**Magnetic separation rack for six conical tubes**

**Who needs it and why**
- Laboratory staff who pull magnetic beads out of liquid samples, in 15 mL and 50 mL disposable tubes.
- They draw off the clear liquid while the beads are held, then lift the tube out and mix again.

**What it does**
- Holds three 15 mL and three 50 mL tubes, all in use at once, without power.
- Gathers nine tenths of 2.8 micron beads within 10 minutes from 15 mL and 30 minutes from 50 mL.
- Lets the user watch the liquid clear.

**Must fit**

| | 15 mL tube | 50 mL tube |
|---|---|---|
| Body diameter, mm | 16.9 | 29.3 |
| Length with cap, mm | 120 | 115 |
| Cone length, mm | 22 | 15 |
| Cap, diameter x height, mm | 22 x 11 | 35 x 13 |
| Full mass, g | 22 | 63 |
| Standard rack opening, mm | 17.2 to 17.5 | 30.2 to 31 |
| Least spacing of like tubes, mm | 24 | 36 |

Both tips are 4 mm across.

**Targets**
- Footprint, loaded: at most 135 x 80 mm.
- Empty mass: at most 400 g.
- Caps stand at least 10 mm above the rack.
- A tube goes in or out with at most 2 N.
- A 15 mL tube put in a 50 mL place by mistake must not fall out.
- Stands on a 10 degree slope with three full tubes on the low side.
- Carries 20 N on top: full tubes and a steadying hand.
- No magnet comes loose under a 100 N pull from a steel tool.

**Environment**
- 4 to 60 °C. Wiped with mild detergent or 70% ethanol. Not autoclaved.

**Volume and making**
- 500 a year.
- We are a small laboratory-equipment maker with machining, sheet-metal work, printing and bench assembly. Suppliers offer castings, mouldings, profiles, coatings, magnets and standard hardware.

# The design

## What the tubes and the bench ask for

Bead pull falls off steeply with distance, so each tube must stand almost touching its magnets, and stay upright.

- **Tube weight:** a full 50 mL tube weighs 0.063 × 9.81 = 0.62 N. Gravity alone can seat it, so it needs no clip.
- **Top load:** 20 N, worst at the tip of whatever reaches furthest out.
- **Magnet load:** 100 N straight out of its seat.
- **Tipping:** three 50 mL tubes, 189 g, on one side.

## Six tubes around one magnet wall

| Choice | Option | At the brief's limits | Result |
|---|---|---|---|
| Layout | One row of six | Caps alone take 3 × 22 + 3 × 35 = 171 mm, against 135 | Out |
| | Two rows, back to back | 118.5 x 70 mm | Chosen |
| Magnets | A set for each row | Twelve more discs add 137 g, giving about 490 g | Out |
| | One set, working from both faces | 355 g | Chosen |
| Frame build | Three plates, screwed | Two seams that hold spilled sample; openings and seats are in separate pieces | Out |
| | One piece of I section | No seams; openings and seats are cut in one piece | Chosen |
| Frame material | Stainless steel | The same shape weighs about 640 g before magnets | Out |
| | Aluminium 6061-T6 | About 215 g | Chosen |

The I section has a base for the tube tips, a central wall for the magnets and a top flange to guide the tubes. The 15 mL tubes stand in front and the 50 mL tubes behind. Between the flanges, 92 mm of each tube's outer side is open to view.

Stations are 38.5 mm apart, which meets the 36 mm minimum and leaves 3.5 mm between 50 mL caps.

## Holding a tube close without gripping it

Each tube has two supports.

**Top opening.** The holes are 17.5 mm and 30.3 mm, both within the standard ranges. They start only 0.4 mm and 0.1 mm out from the wall face. They also run down through the 3 mm radius under the flange, which would otherwise foul the tube. An R1 rim leads the tip in.

**Tip seat.** A countersunk hole lies on the same axis. The front hole is 6.6 mm, and the cone enters it by 4.4 mm. The 50 mL cone is blunt and would enter such a hole by only 1.5 mm, so the rear hole is 9 mm and takes 3.0 mm.

An upright 15 mL tube then stands 0.8 mm from its magnets and a 50 mL tube 0.7 mm. Leaning outward, either is about 1.2 mm off at the upper edge of the top disc.

The openings are C-shaped, and their mouths are narrower than a 15 mL tube: 11.8 mm in front and 14.8 mm behind. The rear flange reaches 33.3 mm from the wall's middle for this reason. At 30 mm the mouth would be about 22.5 mm wide, and a misplaced 16.9 mm tube could slip out.

The top stands 104.5 mm above the bench. That leaves 1.5 mm under the 50 mL cap, so the tube rests on its tip and not on its cap.

## Twelve discs that pull both ways

Each station has four N38 neodymium discs, 18 mm across and 6 mm thick, 18.8 mm apart. They span 3 × 18.8 + 18 = 74.4 mm. They sit in through bores in a 6.2 mm wall, so each face lies 0.1 mm below the surface with no metal in front of it.

Up each column the poles facing the front run N, N, S, S. Alternating every disc would make the field die out close to the wall. With like pairs I estimate 42 mT at the far side of a 15 mL tube and 16 mT across a 50 mL tube, still to be tested.

The discs are brittle, so they are bonded, not pressed. The 18.2 mm bore leaves 0.1 mm all round for epoxy. The rim's straight part gives π × 18 × 5 = 283 mm², or about 565 N at a cautious 2 MPa.

## Taking weight out of the wall

Two windows, 13 x 82.5 mm, part the wall into three posts, and half a window waists each end. Together they remove about 52 g; with a solid wall the rack would weigh about 407 g and miss its limit. The waists also let fingers hook under the top flange.

The most stressed part of the flange is beside an outer 50 mL opening, where about 6.2 mm of width is left. With 20 N at the flange's rear edge, 19 mm away, bending gives 20 × 19 / (6.2 × 4.7² / 6) = 17 MPa. Allowing for the rounded edges and the twist from the curve round the opening, it is nearer 20 MPa, against a yield of about 240 MPa.

## Feet that clear the tips

A seated 15 mL tip reaches 1.1 mm below the frame. Rubber feet 3.5 mm high, in recesses 0.5 mm deep, lift the frame 3.0 mm and keep the tip off the bench. The rear feet are further out, at 28.5 mm against 23.5 mm, behind the heavier tubes.

## Making 500 a year

| Piece | Count | Material | Process | What it asks of the shape |
|---|---|---|---|---|
| Frame | 1 | Aluminium 6061-T6 | Sawn from an extruded I section, milled from four sides, tumbled, anodised dark grey | One section along the length; radii between wall and flanges; rounded edges |
| Magnet | 12 | NdFeB N38, nickel plated | Bought | A stock disc; room for glue |
| Foot | 4 | Rubber, self-adhesive | Bought | A flat recess, 0.5 mm wider than the foot |

Milling from solid bar would turn nine tenths of it into chips: 842 cm³ for a frame of about 80 cm³. The profile needs about 134 cm³, or 0.36 kg, for each frame. One press run of about 550 kg covers three years.

All twelve bores are cut from one side. The base reaches 31.4 mm beyond the wall face, so the boring tool needs about 38 mm of free length to pass it and go through the wall. The seats are drilled and back-countersunk from below.

## Bonding magnets that push each other out

1. Degrease the frame and lay it front up, with a steel keeper clamped behind each post. PTFE dots 0.1 mm thick on the keepers centre the discs in the wall.
2. Wet the bores and rims with epoxy. Glass beads of 0.05 mm in it keep the discs off the bores.
3. Check each pole and place the discs one row at a time. The keepers hold them against like neighbours.
4. Cure at 50 °C, so that the aluminium shrinks onto the bond as it cools. Remove the keepers.
5. Stick in the feet.
6. Check polarity, and try a gauge tube at every station.

## Check against the brief

| Target | Verdict |
|---|---|
| Three tubes of each size | Met |
| Nine tenths of beads in 10 and 30 minutes | To be tested; estimates are 5 and 20 minutes |
| Liquid visible | Met over the 92 mm between flanges |
| Standard openings | Met: 17.5 and 30.3 mm. The first is at its upper limit, so its tolerance must lie below |
| Spacing of like tubes | Met: 38.5 mm |
| Footprint 135 x 80 mm | Met: 118.5 x 70.4 mm, with the rear caps just overhanging |
| Mass 400 g | Met: 355 g |
| Caps 10 mm proud | Met: 17.4 mm and 14.5 mm |
| Tube force 2 N | Met: 0.62 N plus light rubbing |
| Misplaced 15 mL tube | Met: 14.8 mm mouth against a 16.9 mm tube |
| 10 degree slope | Met: the loaded centre of mass is about 7 mm behind the wall's middle. Even at the height of the top it would shift only 104.5 × tan 10° = 18.4 mm, to about 25 mm, inside the feet's 28.5 mm |
| 20 N on top | Met: about 20 MPa |
| 100 N on a magnet | To be tested; about 565 N worked |
| 4 to 60 °C | To be tested on the feet and the bond; N38 discs are commonly rated to 80 °C |
| Wiping | To be tested on the feet's adhesive; the anodising, nickel and cured epoxy stand detergent and ethanol. Bleach would attack the aluminium |

**Trade-offs I accept**
- The 50 mL side is slower. The wall limits the disc thickness, and the top of a full tube stands above the magnets. Gathering 99 in 100 beads may take about 50 minutes.
- Beads of 1 micron may take up to eight times as long as 2.8 micron ones.
- A slim 28 mm tube stands further from the magnets and separates more slowly.
- A 15 mL tube in a rear place leans, rests its tip on the bench and separates badly.
- In a full rack the middle 50 mL cap has 3.5 mm on each side and 2.1 mm in front, so it must be pinched on the diagonal.

design.py (build123d, millimetres) builds the pieces and their assembly, and ends with product, the parts list, where each made piece names the folder of its shop programs. Its other words: bodies: what moves as one, the first standing still; joins: how the copies of a body hold; joints: a tree, each at 0 in the pose drawn; loose: taken away before the rest moves; order: each copy with the way it comes from, and how far; show: about six seconds of the product at work; prop: only held or worked on; carries: the load of its use; yearly: how many are made in a year; spec: the ratings, loads, sizes and flows of such a product.

FILE: design.py
"""Magnetic separation rack: six conical tubes stand beside columns of disc magnets in a one-piece frame."""
from math import atan2, radians, sin, tan

from build123d import *


# Frame: an I section along x, its underside at z = 0
FRONT, REAR = -1, 1
LENGTH = 118.5
HEIGHT = 101.5
WALL = 6.2
FLANGE = 4.7
BASE_REACH = {FRONT: 34.5, REAR: 35.5}  # from the middle of the wall
TOP_REACH = {FRONT: 20.3, REAR: 33.3}  # every mouth is narrower than a 15 mL tube
ROOT_R = 3  # between wall and flanges
CORNER_R = 6  # corners of the base
TOP_CORNER_R = {FRONT: CORNER_R, REAR: 10}
EDGE_R = 1
BREAK = 0.4  # chamfer round the underside
SLOPE_RUN = 8.2  # along both edges of the base
SLOPE_ANGLE = 20
SLOPE_R = 3  # blend at the top of each slope
LIP = FLANGE - SLOPE_RUN * tan(radians(SLOPE_ANGLE))

# Stations: three for 15 mL tubes in front; three for 50 mL tubes behind, where the top reaches further
PITCH = 38.5
STATIONS = (-PITCH, 0, PITCH)
OPENING_D = {FRONT: 17.5,  # standard tube 15 hole
             REAR: 30.3}  # standard tube 50 hole
WALL_GAP = {FRONT: 0.4, REAR: 0.1}  # from the wall to each opening
TUBE_AXIS = {side: WALL / 2 + WALL_GAP[side] + d / 2 for side, d in OPENING_D.items()}
MOUTH_R = 1.1  # finger tips
SEAT_D = {FRONT: 6.6, REAR: 9}  # the blunt 50 mL cone needs the wider hole to enter 3 deep
SEAT_SINK_D = {FRONT: 9.4, REAR: 10.5}
SEATS = {side: [(x, side * axis) for x in STATIONS] for side, axis in TUBE_AXIS.items()}

# Windows between the posts; half a window waists each end
WINDOW_W = 13
WINDOW_H = 82.5
WINDOW_X = PITCH / 2
SHOULDER_R = 1.5  # where a waist meets the end

# Magnets: N38 discs, magnetised through their thickness. Each fills a through bore and serves the tubes on both
# sides. Nine tenths of 2.8 micron beads gather in about 5 minutes from 15 mL, and in about 20 from 50 mL
MAGNET_D = 18
MAGNET_T = 6
MAGNET_EDGE = 0.5
MAGNET_Z = 17
MAGNET_PITCH = 18.8
NORTH, SOUTH = 1, -1
POLES = (NORTH, NORTH, SOUTH, SOUTH)  # facing the front, up each column; like pairs reach far
MAGNET_ROWS = len(POLES)
BOND = 0.1  # epoxy round each disc; 0.05 glass beads in it keep the disc off the bore
BORE_D = MAGNET_D + 2 * BOND
BORE_BREAK = 0.15  # lead-in at both mouths
BORES = [(x, MAGNET_Z + row * MAGNET_PITCH) for x in STATIONS for row in range(MAGNET_ROWS)]

# Rubber feet, high enough to keep a seated tube's tip off the bench
FOOT_D = 12
FOOT_H = 3.5
FOOT_TAPER = 15
FOOT_X = 52
FOOT_Y = {FRONT: 23.5, REAR: 28.5}  # furthest out behind the heavy 50 mL tubes
RECESS_D = FOOT_D + 0.5
RECESS_DEPTH = 0.5
FEET = [(i * FOOT_X, side * y) for i in (-1, 1) for side, y in FOOT_Y.items()]
STAND = FOOT_H - RECESS_DEPTH  # the frame's underside above the bench

# The user's ware: one standard tube 15 and one standard tube 50, capped and full
TUBE_ML = {FRONT: 15, REAR: 50}
TUBE_D = {FRONT: 16.9, REAR: 29.3}
TUBE_LENGTH = {FRONT: 120, REAR: 115}
TUBE_CONE = {FRONT: 22, REAR: 15}
TUBE_GRAMS = {FRONT: 22, REAR: 63}
CAP_D = {FRONT: 22, REAR: 35}
CAP_H = {FRONT: 11, REAR: 13}
TIP_D = 4
TIP_FRICTION = 0.3  # PP on anodising
TUBE_X = STATIONS[0]
TUBE_STROKE = 105


def half_section(side):
    """Corners (y, z, radius) of one side of the I section, from the underside up."""
    base, top = BASE_REACH[side], TOP_REACH[side]
    return [(side * y, z, radius) for y, z, radius in (
        (base, 0, 0), (base, LIP, 0), (base - SLOPE_RUN, FLANGE, SLOPE_R), (WALL / 2, FLANGE, ROOT_R),
        (WALL / 2, HEIGHT - FLANGE, ROOT_R), (top, HEIGHT - FLANGE, 0), (top, HEIGHT, 0))]


SECTION = half_section(REAR) + half_section(FRONT)[::-1]


def rounded_section(corners):
    with BuildSketch() as section:
        Polygon(*[(y, z) for y, z, _ in corners], align=None)
        for y, z, radius in corners:
            if radius:
                fillet(section.vertices().sort_by_distance((y, z))[0], radius)
    return section.sketch


def make_frame():
    with BuildPart() as frame:
        with BuildSketch(Plane.YZ):
            add(rounded_section(SECTION))
        extrude(amount=LENGTH / 2, both=True)
        fillet([e for e in frame.edges().filter_by(Axis.Z) if e.center().Z < FLANGE], CORNER_R)
        for side in (FRONT, REAR):
            corners = frame.edges().filter_by(Axis.Z).filter_by_position(Axis.Z, HEIGHT - FLANGE, HEIGHT)
            fillet([e for e in corners if side * e.center().Y > WALL], TOP_CORNER_R[side])

        # Windows and waists
        with BuildSketch(Plane.XZ):
            with Locations([(i * x, HEIGHT / 2) for x in (WINDOW_X, LENGTH / 2) for i in (-1, 1)]):
                SlotOverall(WINDOW_H, WINDOW_W, rotation=90)
        extrude(amount=WALL, both=True, mode=Mode.SUBTRACT)
        across = frame.edges(Select.LAST).filter_by(Axis.Y)
        fillet([e for e in across if abs(e.center().X) > LENGTH / 2 - EDGE_R], SHOULDER_R)

        # C-shaped openings, which run down through the root radius
        with BuildSketch(Plane.XY.offset(HEIGHT)) as openings:
            for side in (FRONT, REAR):
                with Locations((0, side * (TOP_REACH[side] + FLANGE))):
                    Rectangle(2 * LENGTH, 2 * FLANGE)
                with Locations(SEATS[side]):
                    Circle(OPENING_D[side] / 2)
            fillet([v for v in openings.vertices() if abs(v.X) < LENGTH / 2], MOUTH_R)
        extrude(amount=-FLANGE - ROOT_R, mode=Mode.SUBTRACT)

        # Round the windows, and the rim that runs from the waists on round both flanges and under the openings
        for side in (FRONT, REAR):
            wall = frame.faces().filter_by(Plane.XZ).sort_by_distance((0, side * WALL, HEIGHT / 2))[0]
            fillet([e for e in wall.edges() if e.length < WINDOW_H], EDGE_R)
        fillet(frame.faces().sort_by(Axis.Z)[-1].edges(), EDGE_R)  # leads a tube in
        chamfer(frame.faces().sort_by(Axis.Z)[0].edges(), BREAK)

        # Seats for the tubes' tips
        for side in (FRONT, REAR):
            with Locations([(x, y, FLANGE) for x, y in SEATS[side]]):
                CounterSinkHole(SEAT_D[side] / 2, SEAT_SINK_D[side] / 2, FLANGE, counter_sink_angle=90)

        # Magnet bores
        with BuildSketch(Plane.XZ):
            with Locations(BORES):
                Circle(BORE_D / 2)
        extrude(amount=WALL / 2, both=True, mode=Mode.SUBTRACT)
        chamfer(frame.edges(Select.LAST).filter_by(GeomType.CIRCLE), BORE_BREAK)

        # Recesses for the feet
        with BuildSketch():
            with Locations(FEET):
                Circle(RECESS_D / 2)
        extrude(amount=RECESS_DEPTH, mode=Mode.SUBTRACT)
    return frame.part


def make_magnet():
    """The north pole is the upper face."""
    with BuildPart() as magnet:
        with BuildSketch():
            Circle(MAGNET_D / 2)
        extrude(amount=MAGNET_T)
        fillet(magnet.edges().filter_by(GeomType.CIRCLE), MAGNET_EDGE)
    return magnet.part


def make_foot():
    with BuildPart() as foot:
        with BuildSketch():
            Circle(FOOT_D / 2)
        extrude(amount=-FOOT_H, taper=FOOT_TAPER)
    return foot.part


def make_tube(side):
    r, cap, top = TUBE_D[side] / 2, CAP_D[side] / 2, TUBE_LENGTH[side]
    with BuildPart() as tube:
        with BuildSketch(Plane.XZ):
            Polygon((0, 0), (TIP_D / 2, 0), (r, TUBE_CONE[side]), (r, top - CAP_H[side]),
                    (cap, top - CAP_H[side]), (cap, top), (0, top), align=None)
        revolve(axis=Axis.Z)
    return tube.part


def tube_at(side, height=0):
    """A point on the axis of a tube whose cone rests in its seat, by its height above the tip."""
    seat = STAND + FLANGE - (SEAT_SINK_D[side] - SEAT_D[side]) / 2
    sunk = TUBE_CONE[side] * (SEAT_D[side] - TIP_D) / (TUBE_D[side] - TIP_D)
    return TUBE_X, side * TUBE_AXIS[side], seat - sunk + height


def tube_acts(side):
    """A tube slides freely in its opening: the hand feels its weight, and the seat's friction when it twists."""
    name, weight = TUBES[side], round(TUBE_GRAMS[side] * 9.81 / 1000, 2)
    cone = atan2((TUBE_D[side] - TIP_D) / 2, TUBE_CONE[side])
    drag = round(TIP_FRICTION * weight / sin(cone) * SEAT_D[side] / 2, 1)
    hand = {"grip": f"{name}-1", "at": tube_at(side, TUBE_LENGTH[side] - CAP_H[side] / 2), "hold": "Frame-1", "source": "worked"}
    return [
        {"act": f"put {name} in", "joint": f"{name}.slide", "from": TUBE_STROKE, "to": 0, "by": ["weight"],
         "curve": [[TUBE_STROKE, -weight], [0.5, -weight], [0, 0]], **hand},
        {"act": f"twist {name}", "joint": f"{name}.turn", "from": 0, "to": 180, "by": ["weight", [f"{name}-1", "Frame-1"]],
         "curve": [[0, 0], [2, drag], [180, drag]], **hand},
        {"act": "tube from hole", "joint": f"{name}.slide", "from": 0, "to": TUBE_STROKE, "by": ["weight"],
         "curve": [[0, 0], [0.5, weight], [TUBE_STROKE, weight]], **hand}]


MAGNETS = [f"Magnet-{n + 1}" for n in range(len(BORES))]
PADS = [f"Foot-{n + 1}" for n in range(len(FEET))]
TUBES = {side: f"Tube {ml}" for side, ml in TUBE_ML.items()}

product = {
    "name": "Magnetic separation rack for six conical tubes",
    "yearly": 500,
    "pieces": {
        "Frame": {"folder": "frame", "material": "aluminium 6061-T6", "finish": "#4c4e4a anodised"},
        "Magnet": {"bought": f"MAGNET {MAGNET_D}x{MAGNET_T}", "material": "magnet NdFeB", "finish": "nickel", "grams": 11.4},
        "Foot": {"bought": f"FOOT {FOOT_D}x{FOOT_H}", "finish": "black rubber"},
        **{name: {"bought": f"conical tube {TUBE_ML[side]} mL with cap", "material": "PP", "finish": "clear",
                  "grams": TUBE_GRAMS[side], "prop": True} for side, name in TUBES.items()},
    },
    "bodies": {"frame": ["Frame-1"], **{name: [f"{name}-1"] for name in TUBES.values()}},
    # The epoxy is cured at 50 C, so that the bores shrink onto it as they cool; the feet have their own adhesive
    "joins": [[copy, "Frame-1", "glue"] for copy in MAGNETS + PADS],
    "joints": [{"name": name, "type": "turn-slide", "on": "frame", "moves": name, "at": tube_at(side), "axis": [0, 0, 1],
                "range": [0, TUBE_STROKE], "loose": True} for side, name in TUBES.items()],
    "order": [
        {"put": ["Frame-1"]},
        # A row of one pole at a time, onto a steel keeper clamped behind each post. It holds the discs against
        # their neighbours' push until the cure, on 0.1 PTFE dots that centre them in the wall, and then comes off
        *[{"put": MAGNETS[row::MAGNET_ROWS], "from": [0, FRONT, 0], "travel": 40} for row in range(MAGNET_ROWS)],
        {"put": PADS, "from": [0, 0, -1], "travel": 10},
        {"put": [f"{name}-1" for name in TUBES.values()], "from": [0, 0, 1], "travel": TUBE_STROKE},  # by the user
    ],
    "show": [{"move": {f"{name}.slide": z}, "seconds": 1.5} for name in TUBES.values() for z in (TUBE_STROKE, 0)],
    "carries": [{"on": ["Frame-1"], "newtons": 20}],  # six full tubes and a steadying hand
    "spec": {
        "grams": 355,  # without tubes
        "mates": [["Frame-1", f"tube {ml} hole"] for ml in TUBE_ML.values()],
        "wetted": [f"{name}-1" for name in TUBES.values()],
        "meets": ["water", "ethanol"],
        "range_c": [4, 60],
        "acts": [*tube_acts(FRONT), *tube_acts(REAR),
                 # The empty rack
                 {"act": "lift", "mate": "bench", "from": 0, "to": 50, "grip": "Frame-1", "by": ["weight"],
                  "at": [LENGTH / 2 - WINDOW_W, 0, HEIGHT - WINDOW_W], "curve": [[0, 0], [1, 3.5], [50, 3.5]], "source": "worked"}],
    },
}

if __name__ == "__main__":
    magnet, foot = make_magnet(), make_foot()
    discs = zip(BORES, POLES * len(STATIONS))
    assembly = Compound(children=[
        Location((0, 0, STAND)) * make_frame(),  # Frame-1
        *[Location((x, pole * MAGNET_T / 2, STAND + z), (pole * 90, 0, 0)) * magnet for (x, z), pole in discs],  # Magnet
        *[Location((x, y, FOOT_H)) * foot for x, y in FEET],  # Foot
        Location(tube_at(FRONT)) * make_tube(FRONT),  # Tube 15-1
        Location(tube_at(REAR)) * make_tube(REAR),  # Tube 50-1
    ])
